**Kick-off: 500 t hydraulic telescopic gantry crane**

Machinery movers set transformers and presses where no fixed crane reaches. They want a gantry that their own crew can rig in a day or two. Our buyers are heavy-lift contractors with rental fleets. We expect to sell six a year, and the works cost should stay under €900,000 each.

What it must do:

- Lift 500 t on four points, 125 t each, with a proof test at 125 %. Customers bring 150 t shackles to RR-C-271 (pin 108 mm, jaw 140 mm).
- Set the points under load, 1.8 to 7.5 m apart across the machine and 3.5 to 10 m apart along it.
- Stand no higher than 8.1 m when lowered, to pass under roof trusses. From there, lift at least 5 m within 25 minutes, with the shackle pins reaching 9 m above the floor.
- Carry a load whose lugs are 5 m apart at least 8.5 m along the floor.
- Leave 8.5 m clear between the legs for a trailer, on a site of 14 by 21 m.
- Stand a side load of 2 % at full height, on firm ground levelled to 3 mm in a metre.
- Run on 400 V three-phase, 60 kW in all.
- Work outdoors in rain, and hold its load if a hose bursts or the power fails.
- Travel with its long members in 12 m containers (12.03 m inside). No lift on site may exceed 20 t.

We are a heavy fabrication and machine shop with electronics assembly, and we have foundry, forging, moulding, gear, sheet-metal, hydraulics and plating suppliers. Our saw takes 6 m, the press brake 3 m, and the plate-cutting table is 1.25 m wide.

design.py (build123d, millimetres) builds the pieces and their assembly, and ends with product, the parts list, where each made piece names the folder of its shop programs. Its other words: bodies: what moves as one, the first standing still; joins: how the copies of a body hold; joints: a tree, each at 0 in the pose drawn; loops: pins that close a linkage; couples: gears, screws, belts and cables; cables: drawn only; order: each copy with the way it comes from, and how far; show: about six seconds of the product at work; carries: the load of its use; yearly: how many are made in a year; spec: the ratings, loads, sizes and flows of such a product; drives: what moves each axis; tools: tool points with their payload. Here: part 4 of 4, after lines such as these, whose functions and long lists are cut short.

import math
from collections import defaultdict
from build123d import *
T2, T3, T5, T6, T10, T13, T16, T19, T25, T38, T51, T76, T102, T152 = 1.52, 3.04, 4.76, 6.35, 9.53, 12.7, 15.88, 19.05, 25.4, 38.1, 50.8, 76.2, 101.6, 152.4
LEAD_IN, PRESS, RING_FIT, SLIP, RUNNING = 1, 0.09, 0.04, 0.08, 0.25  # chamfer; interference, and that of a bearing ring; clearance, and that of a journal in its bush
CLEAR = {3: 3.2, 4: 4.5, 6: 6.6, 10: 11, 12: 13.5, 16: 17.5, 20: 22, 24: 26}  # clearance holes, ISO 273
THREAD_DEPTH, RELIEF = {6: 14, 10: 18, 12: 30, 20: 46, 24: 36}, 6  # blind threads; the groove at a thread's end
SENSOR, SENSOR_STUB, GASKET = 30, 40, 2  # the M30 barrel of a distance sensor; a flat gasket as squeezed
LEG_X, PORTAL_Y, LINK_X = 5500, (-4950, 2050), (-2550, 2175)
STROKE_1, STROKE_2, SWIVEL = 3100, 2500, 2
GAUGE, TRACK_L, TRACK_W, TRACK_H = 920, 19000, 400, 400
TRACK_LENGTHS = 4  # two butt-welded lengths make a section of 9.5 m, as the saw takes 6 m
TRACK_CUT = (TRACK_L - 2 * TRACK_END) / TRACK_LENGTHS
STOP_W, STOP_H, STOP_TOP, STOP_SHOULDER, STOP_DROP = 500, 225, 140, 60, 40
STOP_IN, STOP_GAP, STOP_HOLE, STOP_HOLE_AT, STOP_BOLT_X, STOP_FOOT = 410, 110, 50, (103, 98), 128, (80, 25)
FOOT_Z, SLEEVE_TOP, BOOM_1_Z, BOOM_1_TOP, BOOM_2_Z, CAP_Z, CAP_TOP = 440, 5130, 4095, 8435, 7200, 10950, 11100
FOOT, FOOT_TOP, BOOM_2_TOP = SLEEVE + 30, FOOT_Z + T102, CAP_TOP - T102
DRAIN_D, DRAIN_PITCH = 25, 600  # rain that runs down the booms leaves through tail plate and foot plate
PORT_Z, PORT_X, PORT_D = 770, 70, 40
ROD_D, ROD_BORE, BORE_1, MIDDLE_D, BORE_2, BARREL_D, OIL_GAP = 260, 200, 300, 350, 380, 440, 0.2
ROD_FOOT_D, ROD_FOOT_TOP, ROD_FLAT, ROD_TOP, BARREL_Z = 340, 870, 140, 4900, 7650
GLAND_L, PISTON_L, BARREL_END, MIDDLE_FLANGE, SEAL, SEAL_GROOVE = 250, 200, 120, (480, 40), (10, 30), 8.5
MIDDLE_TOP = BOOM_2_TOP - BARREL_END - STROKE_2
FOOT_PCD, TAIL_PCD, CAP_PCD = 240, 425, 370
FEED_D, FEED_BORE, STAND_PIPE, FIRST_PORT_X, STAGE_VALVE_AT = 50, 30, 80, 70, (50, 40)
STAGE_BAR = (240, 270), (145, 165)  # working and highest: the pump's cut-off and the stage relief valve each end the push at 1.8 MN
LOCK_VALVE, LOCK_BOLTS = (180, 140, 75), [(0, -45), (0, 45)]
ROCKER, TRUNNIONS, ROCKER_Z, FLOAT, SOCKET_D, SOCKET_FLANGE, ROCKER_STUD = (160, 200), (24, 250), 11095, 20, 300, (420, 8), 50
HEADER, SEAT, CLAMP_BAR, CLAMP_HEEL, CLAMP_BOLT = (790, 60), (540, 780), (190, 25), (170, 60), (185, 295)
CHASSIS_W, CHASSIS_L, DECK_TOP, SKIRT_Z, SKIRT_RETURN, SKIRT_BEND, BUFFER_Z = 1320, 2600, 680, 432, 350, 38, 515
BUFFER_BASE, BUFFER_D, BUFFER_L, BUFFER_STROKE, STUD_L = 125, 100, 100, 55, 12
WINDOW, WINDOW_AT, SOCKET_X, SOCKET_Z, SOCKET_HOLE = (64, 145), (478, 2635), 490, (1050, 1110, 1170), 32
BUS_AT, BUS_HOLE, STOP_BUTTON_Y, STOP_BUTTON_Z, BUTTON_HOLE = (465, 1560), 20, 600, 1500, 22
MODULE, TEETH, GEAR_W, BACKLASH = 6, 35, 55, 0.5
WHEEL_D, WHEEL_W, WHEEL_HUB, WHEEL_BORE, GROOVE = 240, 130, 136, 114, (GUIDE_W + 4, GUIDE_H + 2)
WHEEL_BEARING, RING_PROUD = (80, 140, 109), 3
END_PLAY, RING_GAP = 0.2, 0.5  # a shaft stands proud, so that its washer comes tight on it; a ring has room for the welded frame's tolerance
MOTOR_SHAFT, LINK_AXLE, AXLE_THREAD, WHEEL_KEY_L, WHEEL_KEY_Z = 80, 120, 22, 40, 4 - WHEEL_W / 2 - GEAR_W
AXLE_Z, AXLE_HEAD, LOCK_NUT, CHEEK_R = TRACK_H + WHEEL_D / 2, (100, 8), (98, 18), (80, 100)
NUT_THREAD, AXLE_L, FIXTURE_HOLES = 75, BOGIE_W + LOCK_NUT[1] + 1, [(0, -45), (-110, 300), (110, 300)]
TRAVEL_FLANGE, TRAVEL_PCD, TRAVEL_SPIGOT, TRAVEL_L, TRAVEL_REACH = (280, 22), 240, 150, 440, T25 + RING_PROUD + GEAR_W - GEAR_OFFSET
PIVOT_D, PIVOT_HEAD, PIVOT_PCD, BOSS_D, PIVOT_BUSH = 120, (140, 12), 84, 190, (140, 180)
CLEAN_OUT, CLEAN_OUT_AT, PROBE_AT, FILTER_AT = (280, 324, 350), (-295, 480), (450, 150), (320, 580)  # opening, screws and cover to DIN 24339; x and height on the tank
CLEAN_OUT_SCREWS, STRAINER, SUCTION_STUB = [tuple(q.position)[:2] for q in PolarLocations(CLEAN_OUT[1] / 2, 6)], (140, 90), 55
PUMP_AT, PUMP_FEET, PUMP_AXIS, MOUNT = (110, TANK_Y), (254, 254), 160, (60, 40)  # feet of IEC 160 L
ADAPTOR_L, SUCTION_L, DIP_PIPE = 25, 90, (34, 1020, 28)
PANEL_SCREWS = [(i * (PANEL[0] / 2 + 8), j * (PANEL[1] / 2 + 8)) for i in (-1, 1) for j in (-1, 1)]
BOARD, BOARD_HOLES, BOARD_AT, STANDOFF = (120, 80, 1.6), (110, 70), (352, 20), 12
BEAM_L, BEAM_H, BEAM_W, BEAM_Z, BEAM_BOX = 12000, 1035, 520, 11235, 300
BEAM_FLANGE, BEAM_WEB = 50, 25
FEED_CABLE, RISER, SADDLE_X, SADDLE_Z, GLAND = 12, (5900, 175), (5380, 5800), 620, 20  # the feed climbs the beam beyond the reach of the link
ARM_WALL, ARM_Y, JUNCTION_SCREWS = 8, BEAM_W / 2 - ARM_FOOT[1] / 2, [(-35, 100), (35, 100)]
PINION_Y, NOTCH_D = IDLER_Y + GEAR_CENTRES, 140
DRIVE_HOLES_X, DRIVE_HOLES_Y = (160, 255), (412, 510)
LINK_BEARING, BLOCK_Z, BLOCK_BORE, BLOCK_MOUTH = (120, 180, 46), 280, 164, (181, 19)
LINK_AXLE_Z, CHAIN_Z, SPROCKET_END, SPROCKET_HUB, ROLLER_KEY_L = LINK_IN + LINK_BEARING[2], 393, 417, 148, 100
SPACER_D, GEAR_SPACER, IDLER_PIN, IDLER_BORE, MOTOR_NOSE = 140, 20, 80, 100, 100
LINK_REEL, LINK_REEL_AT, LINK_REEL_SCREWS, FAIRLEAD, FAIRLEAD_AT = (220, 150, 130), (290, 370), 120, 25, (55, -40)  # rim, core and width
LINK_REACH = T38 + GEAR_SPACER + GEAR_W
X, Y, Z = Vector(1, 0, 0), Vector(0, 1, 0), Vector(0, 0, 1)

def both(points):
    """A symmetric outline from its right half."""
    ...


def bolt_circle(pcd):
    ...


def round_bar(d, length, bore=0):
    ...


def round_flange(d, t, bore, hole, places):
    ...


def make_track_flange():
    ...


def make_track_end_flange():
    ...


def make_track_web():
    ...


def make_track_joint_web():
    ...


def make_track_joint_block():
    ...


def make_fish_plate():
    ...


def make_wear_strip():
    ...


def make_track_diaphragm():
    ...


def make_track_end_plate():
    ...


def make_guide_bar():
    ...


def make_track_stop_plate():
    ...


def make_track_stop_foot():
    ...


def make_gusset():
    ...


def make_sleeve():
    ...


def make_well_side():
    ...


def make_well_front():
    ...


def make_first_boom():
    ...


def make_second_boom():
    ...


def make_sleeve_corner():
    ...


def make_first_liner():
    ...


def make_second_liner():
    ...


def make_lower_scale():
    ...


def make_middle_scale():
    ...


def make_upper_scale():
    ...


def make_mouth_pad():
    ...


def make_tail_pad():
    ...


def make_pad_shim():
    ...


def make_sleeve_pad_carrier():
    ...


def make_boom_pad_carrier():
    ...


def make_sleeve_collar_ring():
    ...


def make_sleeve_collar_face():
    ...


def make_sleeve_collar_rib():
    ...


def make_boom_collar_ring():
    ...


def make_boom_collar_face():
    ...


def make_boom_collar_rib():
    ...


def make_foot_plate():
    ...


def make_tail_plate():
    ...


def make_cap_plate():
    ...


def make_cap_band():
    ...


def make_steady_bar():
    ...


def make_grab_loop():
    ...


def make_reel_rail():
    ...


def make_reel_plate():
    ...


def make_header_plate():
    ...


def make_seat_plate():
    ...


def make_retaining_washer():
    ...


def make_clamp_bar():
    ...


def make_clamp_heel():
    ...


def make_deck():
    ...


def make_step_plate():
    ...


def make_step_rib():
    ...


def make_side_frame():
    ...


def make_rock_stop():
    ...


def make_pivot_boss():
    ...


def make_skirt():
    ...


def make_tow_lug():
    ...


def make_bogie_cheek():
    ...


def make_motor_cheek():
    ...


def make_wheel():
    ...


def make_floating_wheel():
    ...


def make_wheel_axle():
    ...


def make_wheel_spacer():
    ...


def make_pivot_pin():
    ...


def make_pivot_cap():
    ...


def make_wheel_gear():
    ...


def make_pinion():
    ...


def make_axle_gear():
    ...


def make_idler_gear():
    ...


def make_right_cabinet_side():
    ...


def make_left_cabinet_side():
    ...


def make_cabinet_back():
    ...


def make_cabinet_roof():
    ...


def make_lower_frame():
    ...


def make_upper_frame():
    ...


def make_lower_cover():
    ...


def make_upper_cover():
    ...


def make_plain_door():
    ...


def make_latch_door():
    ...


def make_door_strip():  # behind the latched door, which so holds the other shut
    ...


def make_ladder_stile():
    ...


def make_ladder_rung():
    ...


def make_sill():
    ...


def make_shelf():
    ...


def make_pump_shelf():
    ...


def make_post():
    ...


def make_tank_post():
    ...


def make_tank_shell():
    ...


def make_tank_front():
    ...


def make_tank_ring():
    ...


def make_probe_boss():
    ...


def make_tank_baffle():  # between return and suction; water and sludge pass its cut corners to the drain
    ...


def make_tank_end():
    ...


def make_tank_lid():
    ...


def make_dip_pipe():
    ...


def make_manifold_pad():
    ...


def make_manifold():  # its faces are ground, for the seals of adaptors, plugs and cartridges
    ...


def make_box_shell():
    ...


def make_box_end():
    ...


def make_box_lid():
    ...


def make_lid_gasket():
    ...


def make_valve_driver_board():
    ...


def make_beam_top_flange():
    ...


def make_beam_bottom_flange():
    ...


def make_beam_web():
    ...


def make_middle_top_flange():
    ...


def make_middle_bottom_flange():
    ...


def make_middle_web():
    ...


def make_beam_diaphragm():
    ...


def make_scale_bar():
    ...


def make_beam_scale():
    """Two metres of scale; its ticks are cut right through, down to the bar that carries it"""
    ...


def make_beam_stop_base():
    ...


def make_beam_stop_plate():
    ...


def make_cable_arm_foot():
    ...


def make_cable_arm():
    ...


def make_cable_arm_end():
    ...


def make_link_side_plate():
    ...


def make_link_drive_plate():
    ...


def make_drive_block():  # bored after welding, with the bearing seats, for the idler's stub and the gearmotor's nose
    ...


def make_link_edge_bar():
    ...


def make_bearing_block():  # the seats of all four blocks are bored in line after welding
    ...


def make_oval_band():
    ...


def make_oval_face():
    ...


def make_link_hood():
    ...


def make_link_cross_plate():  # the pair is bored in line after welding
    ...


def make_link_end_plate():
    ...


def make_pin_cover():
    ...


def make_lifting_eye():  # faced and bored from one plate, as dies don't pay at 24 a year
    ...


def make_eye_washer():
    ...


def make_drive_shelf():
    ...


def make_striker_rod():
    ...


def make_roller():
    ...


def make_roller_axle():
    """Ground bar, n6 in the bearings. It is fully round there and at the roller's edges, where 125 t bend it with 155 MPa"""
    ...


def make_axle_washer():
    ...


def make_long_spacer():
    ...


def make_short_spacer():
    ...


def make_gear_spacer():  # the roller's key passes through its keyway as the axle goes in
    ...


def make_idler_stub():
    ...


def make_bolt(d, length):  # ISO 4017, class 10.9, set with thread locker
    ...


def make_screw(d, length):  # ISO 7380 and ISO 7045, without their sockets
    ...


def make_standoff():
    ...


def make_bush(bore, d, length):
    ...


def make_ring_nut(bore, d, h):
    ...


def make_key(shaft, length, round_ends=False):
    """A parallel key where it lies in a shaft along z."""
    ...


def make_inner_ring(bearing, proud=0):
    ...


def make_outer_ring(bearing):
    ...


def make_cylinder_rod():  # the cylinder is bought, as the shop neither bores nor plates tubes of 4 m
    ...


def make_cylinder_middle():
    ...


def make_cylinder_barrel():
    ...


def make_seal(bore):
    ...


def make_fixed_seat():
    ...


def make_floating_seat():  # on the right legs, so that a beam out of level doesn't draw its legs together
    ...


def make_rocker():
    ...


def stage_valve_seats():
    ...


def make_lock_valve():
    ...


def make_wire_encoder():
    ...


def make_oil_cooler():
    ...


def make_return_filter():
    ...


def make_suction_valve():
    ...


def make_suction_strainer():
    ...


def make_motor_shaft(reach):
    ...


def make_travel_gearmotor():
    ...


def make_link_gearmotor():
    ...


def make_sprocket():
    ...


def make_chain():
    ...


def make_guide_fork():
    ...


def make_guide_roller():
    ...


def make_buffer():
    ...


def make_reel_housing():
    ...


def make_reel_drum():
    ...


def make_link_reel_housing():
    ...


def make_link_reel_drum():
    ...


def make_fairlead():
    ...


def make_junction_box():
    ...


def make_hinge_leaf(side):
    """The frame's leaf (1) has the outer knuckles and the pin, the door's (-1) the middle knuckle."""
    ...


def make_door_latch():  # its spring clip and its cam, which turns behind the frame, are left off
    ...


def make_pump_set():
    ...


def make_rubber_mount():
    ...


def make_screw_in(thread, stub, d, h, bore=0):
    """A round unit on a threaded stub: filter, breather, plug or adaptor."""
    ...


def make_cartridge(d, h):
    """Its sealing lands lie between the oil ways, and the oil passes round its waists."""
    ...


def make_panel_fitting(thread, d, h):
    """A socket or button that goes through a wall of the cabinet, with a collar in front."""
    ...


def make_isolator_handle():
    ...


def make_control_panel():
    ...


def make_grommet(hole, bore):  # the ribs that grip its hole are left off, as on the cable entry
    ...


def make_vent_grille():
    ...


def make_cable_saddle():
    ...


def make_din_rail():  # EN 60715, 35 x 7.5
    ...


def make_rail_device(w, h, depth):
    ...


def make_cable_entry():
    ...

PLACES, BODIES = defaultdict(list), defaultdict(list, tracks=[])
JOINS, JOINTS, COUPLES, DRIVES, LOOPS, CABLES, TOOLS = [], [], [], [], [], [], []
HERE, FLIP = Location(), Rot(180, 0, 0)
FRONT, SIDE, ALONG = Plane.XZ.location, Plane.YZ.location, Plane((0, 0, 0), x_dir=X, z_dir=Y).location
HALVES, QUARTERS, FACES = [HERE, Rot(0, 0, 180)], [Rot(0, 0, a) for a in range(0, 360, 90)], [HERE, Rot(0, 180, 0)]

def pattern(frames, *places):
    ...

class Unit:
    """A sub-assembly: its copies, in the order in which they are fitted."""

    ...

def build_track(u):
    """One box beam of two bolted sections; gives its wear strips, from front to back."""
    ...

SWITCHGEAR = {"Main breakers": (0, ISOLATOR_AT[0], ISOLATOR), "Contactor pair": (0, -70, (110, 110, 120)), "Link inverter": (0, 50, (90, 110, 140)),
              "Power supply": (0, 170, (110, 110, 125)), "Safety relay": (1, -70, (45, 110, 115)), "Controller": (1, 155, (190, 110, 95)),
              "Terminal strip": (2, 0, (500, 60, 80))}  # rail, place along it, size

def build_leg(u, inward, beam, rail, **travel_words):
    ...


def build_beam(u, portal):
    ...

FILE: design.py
def build_gantry():
    """The tracks lie on levelled ground. Across them each leg stands alone on its gauge, and raised and loaded it would tip at 2.6 degrees:
    its tilt sensor stops it at 0.3, where with a side load of 2 % 665 kN m right it against 385."""
    site, rails = Unit("site", HERE, "tracks"), {}
    for k, x in enumerate([s * LEG_X + j * GAUGE / 2 for s in (-1, 1) for j in (-1, 1)], 1):
        track = Unit(f"track {k}", Pos(x, 0, 0), "tracks")
        rails[x] = build_track(track)
        site.take(track, Z * 1000)

    def rail(point):
        return rails[point[0]][int(point[1] // TRACK_CUT) + TRACK_LENGTHS // 2]

    # Ranges end at the buffers. The controller stops each axis 150 short of them, and the limit contact of its distance sensor 75 short.
    apart = CHASSIS_L + 2 * BUFFER_L
    reach = math.floor(TRACK_L / 2 - STOP_IN - STOP_GAP / 2 - T25 - apart / 2)
    for k, (portal, end) in enumerate((("front", -1), ("rear", 1))):
        y, beam, heads = PORTAL_Y[k], f"{portal} beam", []
        cleared = {f"{('rear', 'front')[k]} {side} travel": -end * reach - PORTAL_Y[1 - k] for side in ("left", "right")}
        for side, s in (("left", -1), ("right", 1)):
            leg = Unit(f"{portal} {side}", Pos(s * LEG_X, y, 0), f"{portal} {side} pedestal")
            heads.append(build_leg(leg, -s, beam, rail, range=sorted([end * reach - y, end * (apart - reach) - y]), after=cleared))
            site.take(leg, Z * 1000)
        girder = Unit(beam, Pos(0, y, BEAM_Z), beam)
        girder.joint("swivel", "hinge", (-LEG_X, 0, ROCKER_Z - BEAM_Z), Y, on=heads[0], moves=beam, range=[-SWIVEL, SWIVEL])
        LOOPS.append({"between": [heads[1], beam], "type": "slot", "at": [LEG_X, y, ROCKER_Z], "axis": [0, 1, 0], "along": [1, 0, 0]})
        build_beam(girder, portal)
        site.take(girder, Z * 1500)
        for n, seat in enumerate(pattern([Pos(s * LEG_X, y, BEAM_Z) for s in (-1, 1)], *HALVES), 1):
            clamp = Unit(f"{portal} clamp {n}", seat, beam)
            bar = clamp.fit("Clamp bar", Pos(-SEAT[0] / 2, (CLAMP_BAR[0] - SEAT[1]) / 2, BEAM_FLANGE + CLAMP_BAR[1] / 2) * SIDE)
            clamp.fit_each("Clamp heel", [Pos(x, (CLAMP_HEEL[1] - SEAT[1]) / 2, BEAM_FLANGE / 2) * SIDE for x in (-SEAT[0] / 2, SEAT[0] / 2 - CLAMP_HEEL[0])], Y * -100, weld=bar)
            site.take(clamp, Y * -800)
            site.fit_each("Bolt M24x110", [seat * Pos(s * CLAMP_BOLT[0], -CLAMP_BOLT[1], BEAM_FLANGE + CLAMP_BAR[1]) for s in (-1, 1)], Z * 2000, body=beam)
    return site.steps


ORDER = build_gantry()


def copies(name, piece):
    return [place * piece for place in PLACES[name]]


if __name__ == "__main__":
    assembly = Compound(children=[
        *copies("Track flange", make_track_flange()),  # Track flange
        *copies("Track end flange", make_track_end_flange()),  # Track end flange
        *copies("Track web", make_track_web()),  # Track web
        *copies("Track joint web", make_track_joint_web()),  # Track joint web
        *copies("Track joint block", make_track_joint_block()),  # Track joint block
        *copies("Fish plate", make_fish_plate()),  # Fish plate
        *copies("Wear strip", make_wear_strip()),  # Wear strip
        *copies("Track diaphragm", make_track_diaphragm()),  # Track diaphragm
        *copies("Track end plate", make_track_end_plate()),  # Track end plate
        *copies("Guide bar", make_guide_bar()),  # Guide bar
        *copies("Track stop plate", make_track_stop_plate()),  # Track stop plate
        *copies("Track stop foot", make_track_stop_foot()),  # Track stop foot
        *copies("Gusset", make_gusset()),  # Gusset
        *copies("Sleeve", make_sleeve()),  # Sleeve
        *copies("Well side", make_well_side()),  # Well side
        *copies("Well front", make_well_front()),  # Well front
        *copies("First boom", make_first_boom()),  # First boom
        *copies("Second boom", make_second_boom()),  # Second boom
        *copies("Sleeve corner", make_sleeve_corner()),  # Sleeve corner
        *copies("First liner", make_first_liner()),  # First liner
        *copies("Second liner", make_second_liner()),  # Second liner
        *copies("Lower scale", make_lower_scale()),  # Lower scale
        *copies("Middle scale", make_middle_scale()),  # Middle scale
        *copies("Upper scale", make_upper_scale()),  # Upper scale
        *copies("Mouth pad", make_mouth_pad()),  # Mouth pad
        *copies("Tail pad", make_tail_pad()),  # Tail pad
        *copies("Pad shim", make_pad_shim()),  # Pad shim
        *copies("Sleeve pad carrier", make_sleeve_pad_carrier()),  # Sleeve pad carrier
        *copies("Boom pad carrier", make_boom_pad_carrier()),  # Boom pad carrier
        *copies("Sleeve collar ring", make_sleeve_collar_ring()),  # Sleeve collar ring
        *copies("Sleeve collar face", make_sleeve_collar_face()),  # Sleeve collar face
        *copies("Sleeve collar rib", make_sleeve_collar_rib()),  # Sleeve collar rib
        *copies("Boom collar ring", make_boom_collar_ring()),  # Boom collar ring
        *copies("Boom collar face", make_boom_collar_face()),  # Boom collar face
        *copies("Boom collar rib", make_boom_collar_rib()),  # Boom collar rib
        *copies("Foot plate", make_foot_plate()),  # Foot plate
        *copies("Tail plate", make_tail_plate()),  # Tail plate
        *copies("Cap plate", make_cap_plate()),  # Cap plate
        *copies("Cap band", make_cap_band()),  # Cap band
        *copies("Steady bar", make_steady_bar()),  # Steady bar
        *copies("Grab loop", make_grab_loop()),  # Grab loop
        *copies("Reel rail", make_reel_rail()),  # Reel rail
        *copies("Reel plate", make_reel_plate()),  # Reel plate
        *copies("Header plate", make_header_plate()),  # Header plate
        *copies("Seat plate", make_seat_plate()),  # Seat plate
        *copies("Retaining washer", make_retaining_washer()),  # Retaining washer
        *copies("Clamp bar", make_clamp_bar()),  # Clamp bar
        *copies("Clamp heel", make_clamp_heel()),  # Clamp heel
        *copies("Deck", make_deck()),  # Deck
        *copies("Step plate", make_step_plate()),  # Step plate
        *copies("Step rib", make_step_rib()),  # Step rib
        *copies("Side frame", make_side_frame()),  # Side frame
        *copies("Rock stop", make_rock_stop()),  # Rock stop
        *copies("Pivot boss", make_pivot_boss()),  # Pivot boss
        *copies("Skirt", make_skirt()),  # Skirt
        *copies("Tow lug", make_tow_lug()),  # Tow lug
        *copies("Bogie cheek", make_bogie_cheek()),  # Bogie cheek
        *copies("Motor cheek", make_motor_cheek()),  # Motor cheek
        *copies("Wheel", make_wheel()),  # Wheel
        *copies("Floating wheel", make_floating_wheel()),  # Floating wheel
        *copies("Wheel axle", make_wheel_axle()),  # Wheel axle
        *copies("Wheel spacer", make_wheel_spacer()),  # Wheel spacer
        *copies("Pivot pin", make_pivot_pin()),  # Pivot pin
        *copies("Pivot cap", make_pivot_cap()),  # Pivot cap
        *copies("Wheel gear", make_wheel_gear()),  # Wheel gear
        *copies("Pinion", make_pinion()),  # Pinion
        *copies("Axle gear", make_axle_gear()),  # Axle gear
        *copies("Idler gear", make_idler_gear()),  # Idler gear
        *copies("Right cabinet side", make_right_cabinet_side()),  # Right cabinet side
        *copies("Left cabinet side", make_left_cabinet_side()),  # Left cabinet side
        *copies("Cabinet back", make_cabinet_back()),  # Cabinet back
        *copies("Cabinet roof", make_cabinet_roof()),  # Cabinet roof
        *copies("Lower frame", make_lower_frame()),  # Lower frame
        *copies("Upper frame", make_upper_frame()),  # Upper frame
        *copies("Lower cover", make_lower_cover()),  # Lower cover
        *copies("Upper cover", make_upper_cover()),  # Upper cover
        *copies("Plain door", make_plain_door()),  # Plain door
        *copies("Latch door", make_latch_door()),  # Latch door
        *copies("Door strip", make_door_strip()),  # Door strip
        *copies("Ladder stile", make_ladder_stile()),  # Ladder stile
        *copies("Ladder rung", make_ladder_rung()),  # Ladder rung
        *copies("Sill", make_sill()),  # Sill
        *copies("Shelf", make_shelf()),  # Shelf
        *copies("Pump shelf", make_pump_shelf()),  # Pump shelf
        *copies("Post", make_post()),  # Post
        *copies("Tank post", make_tank_post()),  # Tank post
        *copies("Tank shell", make_tank_shell()),  # Tank shell
        *copies("Tank front", make_tank_front()),  # Tank front
        *copies("Tank ring", make_tank_ring()),  # Tank ring
        *copies("Tank baffle", make_tank_baffle()),  # Tank baffle
        *copies("Probe boss", make_probe_boss()),  # Probe boss
        *copies("Tank end", make_tank_end()),  # Tank end
        *copies("Tank lid", make_tank_lid()),  # Tank lid
        *copies("Dip pipe", make_dip_pipe()),  # Dip pipe
        *copies("Manifold pad", make_manifold_pad()),  # Manifold pad
        *copies("Manifold", make_manifold()),  # Manifold
        *copies("Box shell", make_box_shell()),  # Box shell
        *copies("Box end", make_box_end()),  # Box end
        *copies("Box lid", make_box_lid()),  # Box lid
        *copies("Lid gasket", make_lid_gasket()),  # Lid gasket
        *copies("Valve driver board", make_valve_driver_board()),  # Valve driver board
        *copies("Beam top flange", make_beam_top_flange()),  # Beam top flange
        *copies("Beam bottom flange", make_beam_bottom_flange()),  # Beam bottom flange
        *copies("Beam web", make_beam_web()),  # Beam web
        *copies("Middle top flange", make_middle_top_flange()),  # Middle top flange
        *copies("Middle bottom flange", make_middle_bottom_flange()),  # Middle bottom flange
        *copies("Middle web", make_middle_web()),  # Middle web
        *copies("Beam diaphragm", make_beam_diaphragm()),  # Beam diaphragm
        *copies("Scale bar", make_scale_bar()),  # Scale bar
        *copies("Beam scale", make_beam_scale()),  # Beam scale
        *copies("Beam stop base", make_beam_stop_base()),  # Beam stop base
        *copies("Beam stop plate", make_beam_stop_plate()),  # Beam stop plate
        *copies("Cable arm foot", make_cable_arm_foot()),  # Cable arm foot
        *copies("Cable arm", make_cable_arm()),  # Cable arm
        *copies("Cable arm end", make_cable_arm_end()),  # Cable arm end
        *copies("Link side plate", make_link_side_plate()),  # Link side plate
        *copies("Link drive plate", make_link_drive_plate()),  # Link drive plate
        *copies("Drive block", make_drive_block()),  # Drive block
        *copies("Link edge bar", make_link_edge_bar()),  # Link edge bar
        *copies("Bearing block", make_bearing_block()),  # Bearing block
        *copies("Oval band", make_oval_band()),  # Oval band
        *copies("Oval face", make_oval_face()),  # Oval face
        *copies("Link hood", make_link_hood()),  # Link hood
        *copies("Link cross plate", make_link_cross_plate()),  # Link cross plate
        *copies("Link end plate", make_link_end_plate()),  # Link end plate
        *copies("Pin cover", make_pin_cover()),  # Pin cover
        *copies("Lifting eye", make_lifting_eye()),  # Lifting eye
        *copies("Eye washer", make_eye_washer()),  # Eye washer
        *copies("Drive shelf", make_drive_shelf()),  # Drive shelf
        *copies("Striker rod", make_striker_rod()),  # Striker rod
        *copies("Roller", make_roller()),  # Roller
        *copies("Roller axle", make_roller_axle()),  # Roller axle
        *copies("Long spacer", make_long_spacer()),  # Long spacer
        *copies("Short spacer", make_short_spacer()),  # Short spacer
        *copies("Gear spacer", make_gear_spacer()),  # Gear spacer
        *copies("Axle washer", make_axle_washer()),  # Axle washer
        *copies("Idler stub", make_idler_stub()),  # Idler stub
        *copies("Idler bush", make_bush(IDLER_PIN, IDLER_BORE, GEAR_W)),  # Idler bush
        *copies("Pivot bush", make_bush(PIVOT_D + RUNNING, *PIVOT_BUSH)),  # Pivot bush
        *copies("Standoff", make_standoff()),  # Standoff
        *copies("Cylinder rod", make_cylinder_rod()),  # Cylinder rod
        *copies("Cylinder middle", make_cylinder_middle()),  # Cylinder middle
        *copies("Cylinder barrel", make_cylinder_barrel()),  # Cylinder barrel
        *copies("Fixed seat", make_fixed_seat()),  # Fixed seat
        *copies("Fixed rocker", make_rocker()),  # Fixed rocker
        *copies("Floating seat", make_floating_seat()),  # Floating seat
        *copies("Floating rocker", make_rocker()),  # Floating rocker
        *copies("Lock valve", make_lock_valve()),  # Lock valve
        *copies("Wire encoder", make_wire_encoder()),  # Wire encoder
        *copies("Oil cooler", make_oil_cooler()),  # Oil cooler
        *copies("Travel gearmotor", make_travel_gearmotor()),  # Travel gearmotor
        *copies("Link gearmotor", make_link_gearmotor()),  # Link gearmotor
        *copies("Sprocket", make_sprocket()),  # Sprocket
        *copies("Chain", make_chain()),  # Chain
        *copies("Guide fork", make_guide_fork()),  # Guide fork
        *copies("Guide roller", make_guide_roller()),  # Guide roller
        *copies("Buffer", make_buffer()),  # Buffer
        *copies("Reel housing", make_reel_housing()),  # Reel housing
        *copies("Reel drum", make_reel_drum()),  # Reel drum
        *copies("Link reel housing", make_link_reel_housing()),  # Link reel housing
        *copies("Link reel drum", make_link_reel_drum()),  # Link reel drum
        *copies("Fairlead", make_fairlead()),  # Fairlead
        *copies("Cable saddle", make_cable_saddle()),  # Cable saddle
        *copies("Cable gland", make_screw_in(GLAND, 15, 27, 25, bore=FEED_CABLE)),  # Cable gland
        *copies("Junction box", make_junction_box()),  # Junction box
        *copies("Door latch", make_door_latch()),  # Door latch
        *copies("Pump set", make_pump_set()),  # Pump set
        *copies("Rubber mount", make_rubber_mount()),  # Rubber mount
        *copies("Grommet", make_grommet(PORT_D, 22)),  # Grommet
        *copies("Link grommet", make_grommet(CLEAR[16], FEED_CABLE + 1)),  # Link grommet
        *copies("Vent grille", make_vent_grille()),  # Vent grille
        *copies("DIN rail", make_din_rail()),  # DIN rail
        *copies("Cable entry", make_cable_entry()),  # Cable entry
        *copies("First piston seal", make_seal(BORE_1 - 2 * SEAL[0])),  # First piston seal
        *copies("First gland seal", make_seal(ROD_D)),  # First gland seal
        *copies("Second piston seal", make_seal(BORE_2 - 2 * SEAL[0])),  # Second piston seal
        *copies("Second gland seal", make_seal(MIDDLE_D)),  # Second gland seal
        *copies("Feed tube seal", make_seal(FEED_D)),  # Feed tube seal
        *copies("Travel motor shaft", make_motor_shaft(TRAVEL_REACH)),  # Travel motor shaft
        *copies("Link motor shaft", make_motor_shaft(LINK_REACH)),  # Link motor shaft
        *copies("Wheel bearing inner", make_inner_ring(WHEEL_BEARING, RING_PROUD)),  # Wheel bearing inner
        *copies("Wheel bearing outer", make_outer_ring(WHEEL_BEARING)),  # Wheel bearing outer
        *copies("Roller bearing inner", make_inner_ring(LINK_BEARING)),  # Roller bearing inner
        *copies("Roller bearing outer", make_outer_ring(LINK_BEARING)),  # Roller bearing outer
        *copies("Axle nut", make_ring_nut(NUT_THREAD, *LOCK_NUT)),  # Axle nut
        *copies("Wheel key", make_key(WHEEL_HUB, WHEEL_KEY_L, round_ends=True)),  # Wheel key
        *copies("Roller key", make_key(LINK_AXLE, ROLLER_KEY_L, round_ends=True)),  # Roller key
        *copies("Gear key", make_key(LINK_AXLE, GEAR_W)),  # Gear key
        *copies("Hinge frame leaf", make_hinge_leaf(1)),  # Hinge frame leaf
        *copies("Hinge door leaf", make_hinge_leaf(-1)),  # Hinge door leaf
        *copies("Return filter", make_return_filter()),  # Return filter
        *copies("Breather", make_screw_in(22, 14, 80, 90)),  # Breather
        *copies("Port plug", make_screw_in(12, 12, 17, 5)),  # Port plug
        *copies("Hose adaptor", make_screw_in(12, 12, 19, ADAPTOR_L, bore=7)),  # Hose adaptor
        *copies("Suction valve", make_suction_valve()),  # Suction valve
        *copies("Suction strainer", make_suction_strainer()),  # Suction strainer
        *copies("Drain valve", round_bar(45, 70, DRAIN_D)),  # Drain valve
        *copies("Tank adaptor", make_screw_in(22, 14, 30, ADAPTOR_L, bore=14)),  # Tank adaptor
        *copies("Oil probe", make_screw_in(22, 14, 30, 70)),  # Oil probe
        *copies("Cleaning cover", round_flange(CLEAN_OUT[2], T6, 0, CLEAR[10], CLEAN_OUT_SCREWS)),  # Cleaning cover

        *copies("Cleaning cover seal", round_flange(CLEAN_OUT[2], GASKET, CLEAN_OUT[0], CLEAR[10], CLEAN_OUT_SCREWS)),  # Cleaning cover seal
        *copies("Wire anchor", make_screw_in(20, 20, 28, 5)),  # Wire anchor
        *copies("Earth stud", round_bar(16, 22)),  # Earth stud
        *copies("Proportional valve", make_cartridge(44, 88)),  # Proportional valve
        *copies("Relief valve", make_cartridge(22, 60)),  # Relief valve
        *copies("Stage relief valve", make_screw_in(22, 14, 28, 60)),  # Stage relief valve
        *copies("Stage selector", make_screw_in(22, 14, 44, 88)),  # Stage selector
        *copies("Stop button", make_panel_fitting(BUTTON_HOLE, 40, 35)),  # Stop button
        *copies("Button nut", make_ring_nut(BUTTON_HOLE, 30, 6)),  # Button nut
        *copies("Quick connector", make_panel_fitting(SOCKET_HOLE, 36, 25)),  # Quick connector
        *copies("Connector nut", make_ring_nut(SOCKET_HOLE, 42, 6)),  # Connector nut
        *copies("Bus connector", make_panel_fitting(BUS_HOLE, 23, 22)),  # Bus connector
        *copies("Bus connector nut", make_ring_nut(BUS_HOLE, 28, 6)),  # Bus connector nut
        *copies("Socket blank", make_screw_in(SOCKET_HOLE, 8, SOCKET_HOLE + 4, 2)),  # Socket blank
        *copies("Bus blank", make_screw_in(BUS_HOLE, 8, BUS_HOLE + 4, 2)),  # Bus blank
        *copies("Antenna", make_screw_in(PORT_D, 14, 80, 25)),  # Antenna
        *copies("Antenna nut", make_ring_nut(PORT_D, 52, 6)),  # Antenna nut
        *copies("Distance sensor", make_screw_in(SENSOR, SENSOR_STUB, 36, 4)),  # Distance sensor
        *copies("Isolator handle", make_isolator_handle()),  # Isolator handle
        *copies("Control panel", make_control_panel()),  # Control panel
        *copies("Main breakers", make_rail_device(*SWITCHGEAR["Main breakers"][2])),  # Main breakers
        *copies("Contactor pair", make_rail_device(*SWITCHGEAR["Contactor pair"][2])),  # Contactor pair
        *copies("Link inverter", make_rail_device(*SWITCHGEAR["Link inverter"][2])),  # Link inverter
        *copies("Power supply", make_rail_device(*SWITCHGEAR["Power supply"][2])),  # Power supply
        *copies("Safety relay", make_rail_device(*SWITCHGEAR["Safety relay"][2])),  # Safety relay
        *copies("Controller", make_rail_device(*SWITCHGEAR["Controller"][2])),  # Controller
        *copies("Terminal strip", make_rail_device(*SWITCHGEAR["Terminal strip"][2])),  # Terminal strip
        *copies("Bolt M12x30", make_bolt(12, 30)),  # Bolt M12x30
        *copies("Bolt M12x100", make_bolt(12, 100)),  # Bolt M12x100
        *copies("Bolt M12x130", make_bolt(12, 130)),  # Bolt M12x130
        *copies("Bolt M16x45", make_bolt(16, 45)),  # Bolt M16x45
        *copies("Bolt M16x60", make_bolt(16, 60)),  # Bolt M16x60
        *copies("Bolt M20x40", make_bolt(20, 40)),  # Bolt M20x40
        *copies("Bolt M20x150", make_bolt(20, 150)),  # Bolt M20x150
        *copies("Bolt M24x60", make_bolt(24, 60)),  # Bolt M24x60
        *copies("Bolt M24x110", make_bolt(24, 110)),  # Bolt M24x110
        *copies("Bolt M24x140", make_bolt(24, 140)),  # Bolt M24x140
        *copies("Screw M3x6", make_screw(3, 6)),  # Screw M3x6
        *copies("Screw M4x6", make_screw(4, 6)),  # Screw M4x6
        *copies("Screw M4x10", make_screw(4, 10)),  # Screw M4x10
        *copies("Screw M6x16", make_screw(6, 16)),  # Screw M6x16
        *copies("Screw M10x16", make_screw(10, 16)),  # Screw M10x16
        *copies("Screw M10x20", make_screw(10, 20)),  # Screw M10x20
    ])

# ---------------------------------------------------------------- what each piece is
YELLOW, DARK, BRIGHT = "#eccb45 paint", "#47474a paint", "stainless steel"
S355, S235, DC01, ALLOY = "structural steel S355", "mild steel S235", "steel DC01", "alloy steel 42CrMo4"  # the alloy steel comes quenched and tempered
MADE = {
    (S355, YELLOW): [
        "Track flange", "Track end flange", "Track web", "Track diaphragm", "Track end plate", "Guide bar", "Track stop plate", "Track stop foot", "Gusset",
        "Track joint web", "Track joint block", "Fish plate", "Rock stop", "Link drive plate", "Drive block",
        "Sleeve", "Well side", "Well front", "Grab loop", "Sleeve collar ring", "Sleeve collar face", "Sleeve collar rib", "Boom collar ring", "Boom collar face", "Boom collar rib",
        "Foot plate", "Cap plate", "Cap band", "Steady bar", "Reel plate", "Header plate", "Seat plate", "Clamp bar", "Clamp heel",
        "Deck", "Step plate", "Step rib", "Side frame", "Pivot boss", "Pivot cap", "Tow lug", "Bogie cheek", "Motor cheek",
        "Beam stop base", "Beam stop plate", "Cable arm foot", "Cable arm", "Cable arm end",
        "Link side plate", "Link edge bar", "Link hood", "Bearing block", "Link cross plate", "Link end plate", "Lifting eye", "Eye washer", "Drive shelf", "Striker rod"],
    (S355, DARK): ["First boom", "Second boom", "Tail plate", "Beam top flange", "Beam bottom flange", "Beam web", "Beam diaphragm", "Middle top flange", "Middle bottom flange", "Middle web"],
    (S355, "zinc steel"): ["Retaining washer", "Wheel spacer", "Long spacer", "Short spacer", "Gear spacer", "Axle washer", "Manifold"],
    ("wear steel 450 HB", YELLOW): ["Wear strip"],
    (S235, YELLOW): ["Sleeve corner", "Box shell", "Dip pipe", "Reel rail", "Skirt", "Cabinet roof", "Lower frame", "Upper frame", "Ladder stile", "Ladder rung", "Sill",
                     "Shelf", "Post", "Tank shell", "Tank front", "Tank end", "Tank lid", "Manifold pad", "Pump shelf", "Tank post", "Tank ring", "Tank baffle", "Probe boss",
                     "Sleeve pad carrier", "Boom pad carrier"],
    (DC01, YELLOW): ["Right cabinet side", "Left cabinet side", "Cabinet back", "Lower cover", "Upper cover", "Plain door", "Latch door",
                     "Door strip", "Box end", "Box lid", "Oval band", "Oval face", "Pin cover"],
    (ALLOY, "blackened steel"): ["Wheel", "Floating wheel", "Wheel axle", "Pivot pin", "Wheel gear", "Pinion", "Axle gear", "Idler gear", "Roller", "Roller axle"],
    (ALLOY, YELLOW): ["Idler stub"],
    ("stainless steel 304", BRIGHT): ["First liner", "Second liner", "Pad shim"],
    ("stainless steel 304", DARK): ["Lower scale", "Middle scale", "Upper scale"],
    (DC01, DARK): ["Beam scale"],
    (S235, "white paint"): ["Scale bar"],
    ("PA6", "#e8e2cf plastic"): ["Mouth pad", "Tail pad"],
    ("rubber EPDM", "black rubber"): ["Lid gasket"],
    ("FR4", "green plastic"): ["Valve driver board"],
}
PIECES = {name: {"folder": name.lower().replace(" ", "_"), "material": material, "finish": finish} for (material, finish), names in MADE.items() for name in names}


def threads(d, pitch, z0, z1, places=((0, 0),), male=False):
    return [{"male": male, "d": d, "pitch": pitch, "from": [x, y, z0], "to": [x, y, z1]} for x, y in places]


def buy(name, what, kg, finish="steel", tapped_or_threaded=(), material="steel"):  # a unit of several materials goes by that of its fixed part
    PIECES[name] = {"bought": what, "grams": round(1000 * kg), "finish": finish, "material": material, "threads": list(tapped_or_threaded)}


for fastener in [name for name in PLACES if name.startswith(("Bolt", "Screw"))]:
    standard = "ISO4017" if fastener.startswith("Bolt") else "ISO7045" if "M3" in fastener else "ISO7380"
    PIECES[fastener] = {"bought": f"{standard} {fastener.split()[1]}", "finish": "zinc steel"}
PIECES["Wheel axle"]["threads"] = threads(NUT_THREAD, 2, -AXLE_L, AXLE_THREAD - AXLE_L, male=True)
PIECES["Standoff"] = {"bought": f"STANDOFF M3x{STANDOFF}"}

CYLINDER = "two-stage double-acting telescopic hydraulic cylinder 380/300 x 5600, stages ported separately, 300 bar"
TRAVEL_DRIVE = "hydraulic motor 50 cc with planetary gearbox 80:1, crossover relief 75 bar, case drain, spring brake and encoder"
LINK_DRIVE = "gear motor 400 V 1.1 kW, 1000:1, with brake"
WHEEL_UNIT, ROLLER_UNIT = "sealed double-row taper roller bearing 80 x 140 x 115", "sealed spherical roller bearing 23024-2RS, 120 x 180 x 46"
HEAD_UNIT, REEL_UNIT = "flanged rocker bearing 160 x 200, 2 MN", "spring cable reel with slip rings, 8 m"
GUIDE_UNIT, HINGE_UNIT = "side guide roller 84 in a flanged fork", "weld-on butt hinge 80 x 80, stainless"
LINK_REEL_UNIT = "spring cable reel with slip rings, 9 m of hybrid cable with screened power and bus cores"
buy("Cylinder rod", CYLINDER, 1125, "chrome", threads(24, 3, FOOT_TOP, FOOT_TOP + 46, bolt_circle(FOOT_PCD))
    + [{"male": False, "d": 12, "pitch": 1.75, "from": [x, ROD_FLAT, PORT_Z + z], "to": [x, ROD_FLAT - 30, PORT_Z + z]} for x, z in LOCK_BOLTS])
buy("Cylinder middle", CYLINDER, 1105, "chrome", threads(24, 3, BOOM_1_Z, BOOM_1_Z + MIDDLE_FLANGE[1], bolt_circle(TAIL_PCD)))
buy("Cylinder barrel", CYLINDER, 1155, "black paint", threads(20, 2.5, BOOM_2_TOP, BOOM_2_TOP - 46, bolt_circle(CAP_PCD)))
for seal in ("First piston seal", "First gland seal", "Second piston seal", "Second gland seal"):
    buy(seal, CYLINDER, 0.35, "black rubber", material="rubber NBR")
buy("Feed tube seal", CYLINDER, 0.06, "black rubber", material="rubber NBR")
buy("Lock valve", "valve block 350 bar with a double lock and counterbalance valve and a pressure transducer 24 V for each stage", 14, "steel",
    [{"male": False, "d": 22, "pitch": 1.5, "from": list(seat.position), "to": list(seat.position - Y * 18)} for seat in stage_valve_seats()])
buy("Stage selector", "solenoid selector cartridge valve 350 bar, coil 24 V 26 W", 0.6, "black paint", threads(22, 1.5, 0, -14, male=True))
buy("Stage relief valve", f"relief cartridge valve ahead of the second stage's lock valve, sealed at {STAGE_BAR[1][1]} bar", 0.3, "zinc steel", threads(22, 1.5, 0, -14, male=True))
for bearing in ("Fixed", "Floating"):
    buy(f"{bearing} seat", f"{bearing.lower()} {HEAD_UNIT}", 48)
    buy(f"{bearing} rocker", f"{bearing.lower()} {HEAD_UNIT}", 27, "chrome", threads(20, 2.5, BEAM_Z - T38 - 1 - ROCKER_Z, BEAM_Z - T38 - 47 - ROCKER_Z))
buy("Travel gearmotor", TRAVEL_DRIVE, 58, "black paint")
buy("Travel motor shaft", TRAVEL_DRIVE, 8, "steel", threads(20, 2.5, TRAVEL_REACH + END_PLAY, TRAVEL_REACH + END_PLAY - THREAD_DEPTH[20]))
buy("Link gearmotor", LINK_DRIVE, 135, YELLOW, threads(16, 2, 0, -30, both([(DRIVE_HOLES_X[0], y - PINION_Y) for y in DRIVE_HOLES_Y])))
buy("Link motor shaft", LINK_DRIVE, 12, "steel", threads(20, 2.5, LINK_REACH + END_PLAY, LINK_REACH + END_PLAY - THREAD_DEPTH[20]))
buy("Wheel bearing inner", WHEEL_UNIT, 4.2)
buy("Wheel bearing outer", WHEEL_UNIT, 2.8)
buy("Roller bearing inner", ROLLER_UNIT, 2.6)
buy("Roller bearing outer", ROLLER_UNIT, 1.6)
buy("Axle nut", "shaft nut KMFE 15 with locking screw, M75 x 2", 0.35, "steel", threads(NUT_THREAD, 2, 0, LOCK_NUT[1]))
buy("Wheel key", "parallel key DIN 6885 A 20 x 8 x 40", 0.045)
buy("Roller key", "parallel key DIN 6885 A 32 x 18 x 100", 0.42)
buy("Gear key", "parallel key DIN 6885 B 32 x 18 x 55", 0.25)
buy("Sprocket", "sprocket 16B-2, 23 teeth, with hub, bore 120 and keyway", 6.8)
buy("Chain", "roller chain 16B-2, 44 links", 6, "blackened steel")
buy("Idler bush", "self-lubricating bronze bush with graphite plugs 80 x 100 x 55", 1.2, "bronze", material="bronze")
buy("Pivot bush", "self-lubricating bronze bush with graphite plugs 120 x 140 x 180", 5.6, "bronze", material="bronze")
buy("Guide fork", GUIDE_UNIT, 2.2, YELLOW)
buy("Guide roller", GUIDE_UNIT, 1, "blackened steel")
buy("Buffer", "polyurethane crane buffer 100 x 100 on a steel plate, stud M12", 2, "#b81f24 plastic", threads(12, 1.75, 0, -STUD_L, male=True))
buy("Reel housing", REEL_UNIT, 24, "#333335 paint")
buy("Reel drum", REEL_UNIT, 46, "#333335 paint")
buy("Link reel housing", LINK_REEL_UNIT, 6, "#333335 paint")
buy("Link reel drum", LINK_REEL_UNIT, 5, "#333335 paint")
buy("Fairlead", "bell-mouth cable entry M25 x 1.5 for a 12 mm cable", 0.1, "black plastic", threads(FAIRLEAD, 1.5, 0, -T19, male=True), "PA6")
buy("Cable saddle", "weld-on cable clamp for a 12 mm cable", 0.15, DARK)
buy("Cable gland", "cable gland M20 x 1.5 with strain relief clamp", 0.06, "zinc steel", threads(GLAND, 1.5, 0, -15, male=True))
buy("Junction box", "junction box IP66 with quick connector and cable grip", 1.5, YELLOW, threads(6, 1, 0, 10, JUNCTION_SCREWS), "aluminium")
buy("Wire encoder", "draw-wire encoder 12 m, IP67, 24 V 2 W", 1.6, "aluminium", material="aluminium")
buy("Hinge frame leaf", HINGE_UNIT, 0.15, BRIGHT, material="stainless steel 304")
buy("Hinge door leaf", HINGE_UNIT, 0.12, BRIGHT, material="stainless steel 304")
buy("Door latch", "recessed T-handle cam latch with spring clip, stainless", 0.45, BRIGHT, material="stainless steel 304")
buy("Pump set", "piston pump 18 cc with electric pressure control 24 V and cut-off at 270 bar, on motor IEC 160 L 400 V 15 kW", 150, "#35608f paint")
buy("Rubber mount", "rubber-metal mount 60 x 40, M12", 0.25, "black rubber", threads(12, 1.75, 0, -12, male=True) + threads(12, 1.75, MOUNT[1], MOUNT[1] - 16))
buy("Return filter", "in-line return filter 10 micron with clogging switch and filling coupling", 4, "black paint", material="aluminium")
buy("Breather", "tank breather with air filter", 0.6, "black paint", threads(22, 1.5, 0, -14, male=True))
buy("Port plug", "sealing plug M12 x 1.5", 0.02, "zinc steel", threads(12, 1.5, 0, -12, male=True))
buy("Hose adaptor", "hose adaptor M12 x 1.5 with face seal, ISO 9974", 0.05, "zinc steel", threads(12, 1.5, 0, -12, male=True))
buy("Suction valve", "weld-on shut-off valve DN 32 with stand pipe, hose tail and clamp", 1.6, "steel", threads(PORT_D, 1.5, -SUCTION_STUB, 15 - SUCTION_STUB, male=True))
buy("Suction strainer", "suction strainer 125 micron, M40 x 1.5", 0.5, BRIGHT, threads(PORT_D, 1.5, 0, 15), "stainless steel 304")
buy("Drain valve", "weld-on drain valve DN 25", 0.6)
buy("Tank adaptor", "hose adaptor M22 x 1.5 with bonded seal", 0.1, "zinc steel", threads(22, 1.5, 0, -14, male=True))
buy("Oil probe", "hydrostatic oil level and temperature probe 24 V", 0.25, BRIGHT, threads(22, 1.5, 0, -14, male=True))
buy("Cleaning cover", "tank cleaning cover 350, DIN 24339", 1.6, "aluminium", material="aluminium")
buy("Cleaning cover seal", "flat gasket NBR for a cleaning cover 350", 0.09, "black rubber", material="rubber NBR")
buy("Wire anchor", "screw-in anchor M20 for the encoder's wire", 0.07, "zinc steel", threads(20, 2.5, 0, -20, male=True))
buy("Earth stud", "weld-on earth stud M8 with cable lug, toothed washer and nut", 0.03, "brass", material="steel")
buy("Oil cooler", "oil cooler 5 kW at 40 K with fan 24 V 80 W", 11, "aluminium", material="aluminium")
buy("Proportional valve", "proportional 4/3 cartridge valve 350 bar, two coils 24 V 26 W", 0.9, "black paint", threads(22, 1.5, 0, -14, male=True))
buy("Relief valve", "relief cartridge valve, set to 290 bar", 0.3, "zinc steel", threads(22, 1.5, 0, -14, male=True))
buy("Stop button", "emergency stop button 22 mm, two channels", 0.08, "red plastic", threads(22, 1.5, 0, -14, male=True), "PA6")
buy("Button nut", "ring nut M22 x 1.5", 0.01, "zinc steel", threads(22, 1.5, 0, 6))
buy("Quick connector", "keyed panel inlet M32, five pins, 400 V 40 A", 0.15, "black paint", threads(32, 1.5, 0, -14, male=True), "aluminium")
buy("Connector nut", "ring nut M32 x 1.5", 0.02, "zinc steel", threads(32, 1.5, 0, 6))
buy("Bus connector", "keyed signal socket M23, twelve poles, 24 V, panel thread M20", 0.06, "zinc steel", threads(BUS_HOLE, 1.5, 0, -14, male=True), "zinc")
buy("Bus connector nut", "ring nut M20 x 1.5", 0.01, "zinc steel", threads(BUS_HOLE, 1.5, 0, 6))
buy("Socket blank", "blanking grommet 32", 0.01, "black rubber", material="rubber NBR")
buy("Bus blank", "blanking grommet 20", 0.004, "black rubber", material="rubber NBR")
buy("Antenna", "low-profile radio antenna, IP67, panel thread M40", 0.15, "#eccb45 plastic", threads(PORT_D, 1.5, 0, -14, male=True), "ASA")
buy("Antenna nut", "ring nut M40 x 1.5", 0.03, "zinc steel", threads(PORT_D, 1.5, 0, 6))
buy("Distance sensor", "laser distance sensor M30, 20 m, with bus and limit contact, 24 V 2 W", 0.15, BRIGHT, threads(SENSOR, 1.5, 0, -SENSOR_STUB, male=True))
buy("Isolator handle", "padlockable rotary isolator handle with shaft and lid interlock", 0.15, "red plastic", threads(BUTTON_HOLE, 1.5, 0, -14, male=True), "PA6 V0")
buy("Control panel", "operator panel 24 V 5 W with display, jog keys and reset key", 0.7, "dark grey plastic", threads(4, 0.7, 0, 9, PANEL_SCREWS), "aluminium")
buy("Grommet", "sleeve grommet 40 x 22", 0.05, "black rubber", material="rubber NBR")
buy("Link grommet", "sleeve grommet 17.5 x 13", 0.008, "black rubber", material="rubber NBR")
buy("Vent grille", "push-in vent grille 64 x 145", 0.07, "black rubber", material="TPE")
buy("DIN rail", "mounting rail EN 60715 35 x 7.5", 0.2, "zinc steel")
buy("Cable entry", "cable entry grommet plate, fourteen ways, with strain relief", 0.35, "black rubber", material="rubber NBR")
buy("Main breakers", "isolator 400 V 40 A with circuit breakers", 0.9, "light grey plastic", material="PA6 V0")
buy("Contactor pair", "motor starter 400 V 15 kW, two contactors in series, with overload relay", 1.4, "dark grey plastic", material="PA6 V0")
buy("Link inverter", "inverter 400 V 1.5 kW with fan and brake output", 1.3, "dark grey plastic", material="PA6 V0")
buy("Power supply", "power supply 400 V to 24 V 10 A", 1.1, "light grey plastic", material="PA6 V0")
buy("Safety relay", "two-channel safety relay 24 V", 0.3, "yellow plastic", material="PA6 V0")
buy("Controller", "PLC 24 V with radio receiver, bus and tilt sensor of 0.05 degrees", 0.9, "dark grey plastic", material="PA6 V0")
buy("Terminal strip", "plug-in terminal strip with earth terminals", 1.2, "light grey plastic", material="PA6 V0")


def in_step(axis, value):
    """The controller moves the four legs, or the four links, together."""
    return {f"{portal} {side} {axis}": value for portal in ("front", "rear") for side in ("left", "right")}


product = {
    "name": "Hydraulic telescopic gantry crane, 500 t",
    "yearly": 6,
    "pieces": PIECES,
    "bodies": dict(BODIES),
    "joins": JOINS,
    "joints": JOINTS,
    "loops": LOOPS,
    "couples": COUPLES,
    "drives": DRIVES,
    "tools": TOOLS,
    # Each leg: 400 V 3-phase 40 A from the quick connector (5 x 6 mm2) to the isolator and breakers; 24 V 10 A from the power supply.
    # Earth: from the terminal strip to the stud on the welded frame, and by a core of its cable to each motor and to the beam's junction box.
    # Pump motor, 15 kW 29 A: contactor pair, 4 x 6 mm2 behind the right sill.
    # Link motor and brake, 1.1 kW 2.6 A: inverter, leg reel, junction box, beam stop, link reel; the same cable has 24 V and bus for the link's encoder and sensors.
    # Lift and travel valves, four coils of 1.1 A, two on at most: valve driver board, one cable behind the left sill. Travel brakes and lock valves open by oil pressure only.
    # Height encoder, load transducers and travel encoder, 24 V 0.1 A each: controller inputs. Stage selector, 1.1 A: a controller output, in the transducers' cable.
    # Pump control (0.6 A, which holds the pump 20 bar over the load), cooler fan (3.3 A), oil probe and filter switch: controller, one cable behind the left sill.
    # Distance sensors, 24 V 0.1 A each: they give the controller each leg's true place, whatever the wheels slip; their limit contacts go to the safety relay.
    # Antenna: coaxial cable behind the right sill to the controller. Control panel, 24 V 0.2 A: controller, and the safety relay's reset.
    # Two stop buttons, and the stop loop through both bus connectors: safety relay, which drops both contactors, the inverter and the board's 24 V.
    "cables": CABLES,
    "order": ORDER,
    "show": [
        {"move": in_step("stage 2", -STROKE_2), "seconds": 1},
        {"move": in_step("stage 1", -STROKE_1), "seconds": 1},
        {"move": in_step("stage 1", 0), "seconds": 1},
        {"move": in_step("stage 2", 0), "seconds": 1},
        {"move": in_step("travel", 4000), "seconds": 1.5},
        {"move": in_step("link shift", 2000), "seconds": 1},
        {"move": in_step("stage 2", -STROKE_2), "seconds": 1},
    ],
    # 125 t an eye, and 125 t a leg: the controller weighs each leg, so the load is less when both links stand near one end.
    "carries": [{"on": [tool["on"]], "newtons": 1_226_000} for tool in TOOLS],
    "spec": {"grams": 124_500_000, "size": [2 * LEG_X + GAUGE + STOP_W, TRACK_L, None], "volts": 400, "watts": 60_000,
             "flows": [{"of": "oil", "bar": bar, "in": [x - LEG_X, PORTAL_Y[0] + ROD_FLAT - 5, PORT_Z], "out": [x - LEG_X, PORTAL_Y[0], top + 50], "bore": 10}
                       for (bar, _), x, top in zip(STAGE_BAR, (FIRST_PORT_X, 0), (ROD_TOP, MIDDLE_TOP))]},
}
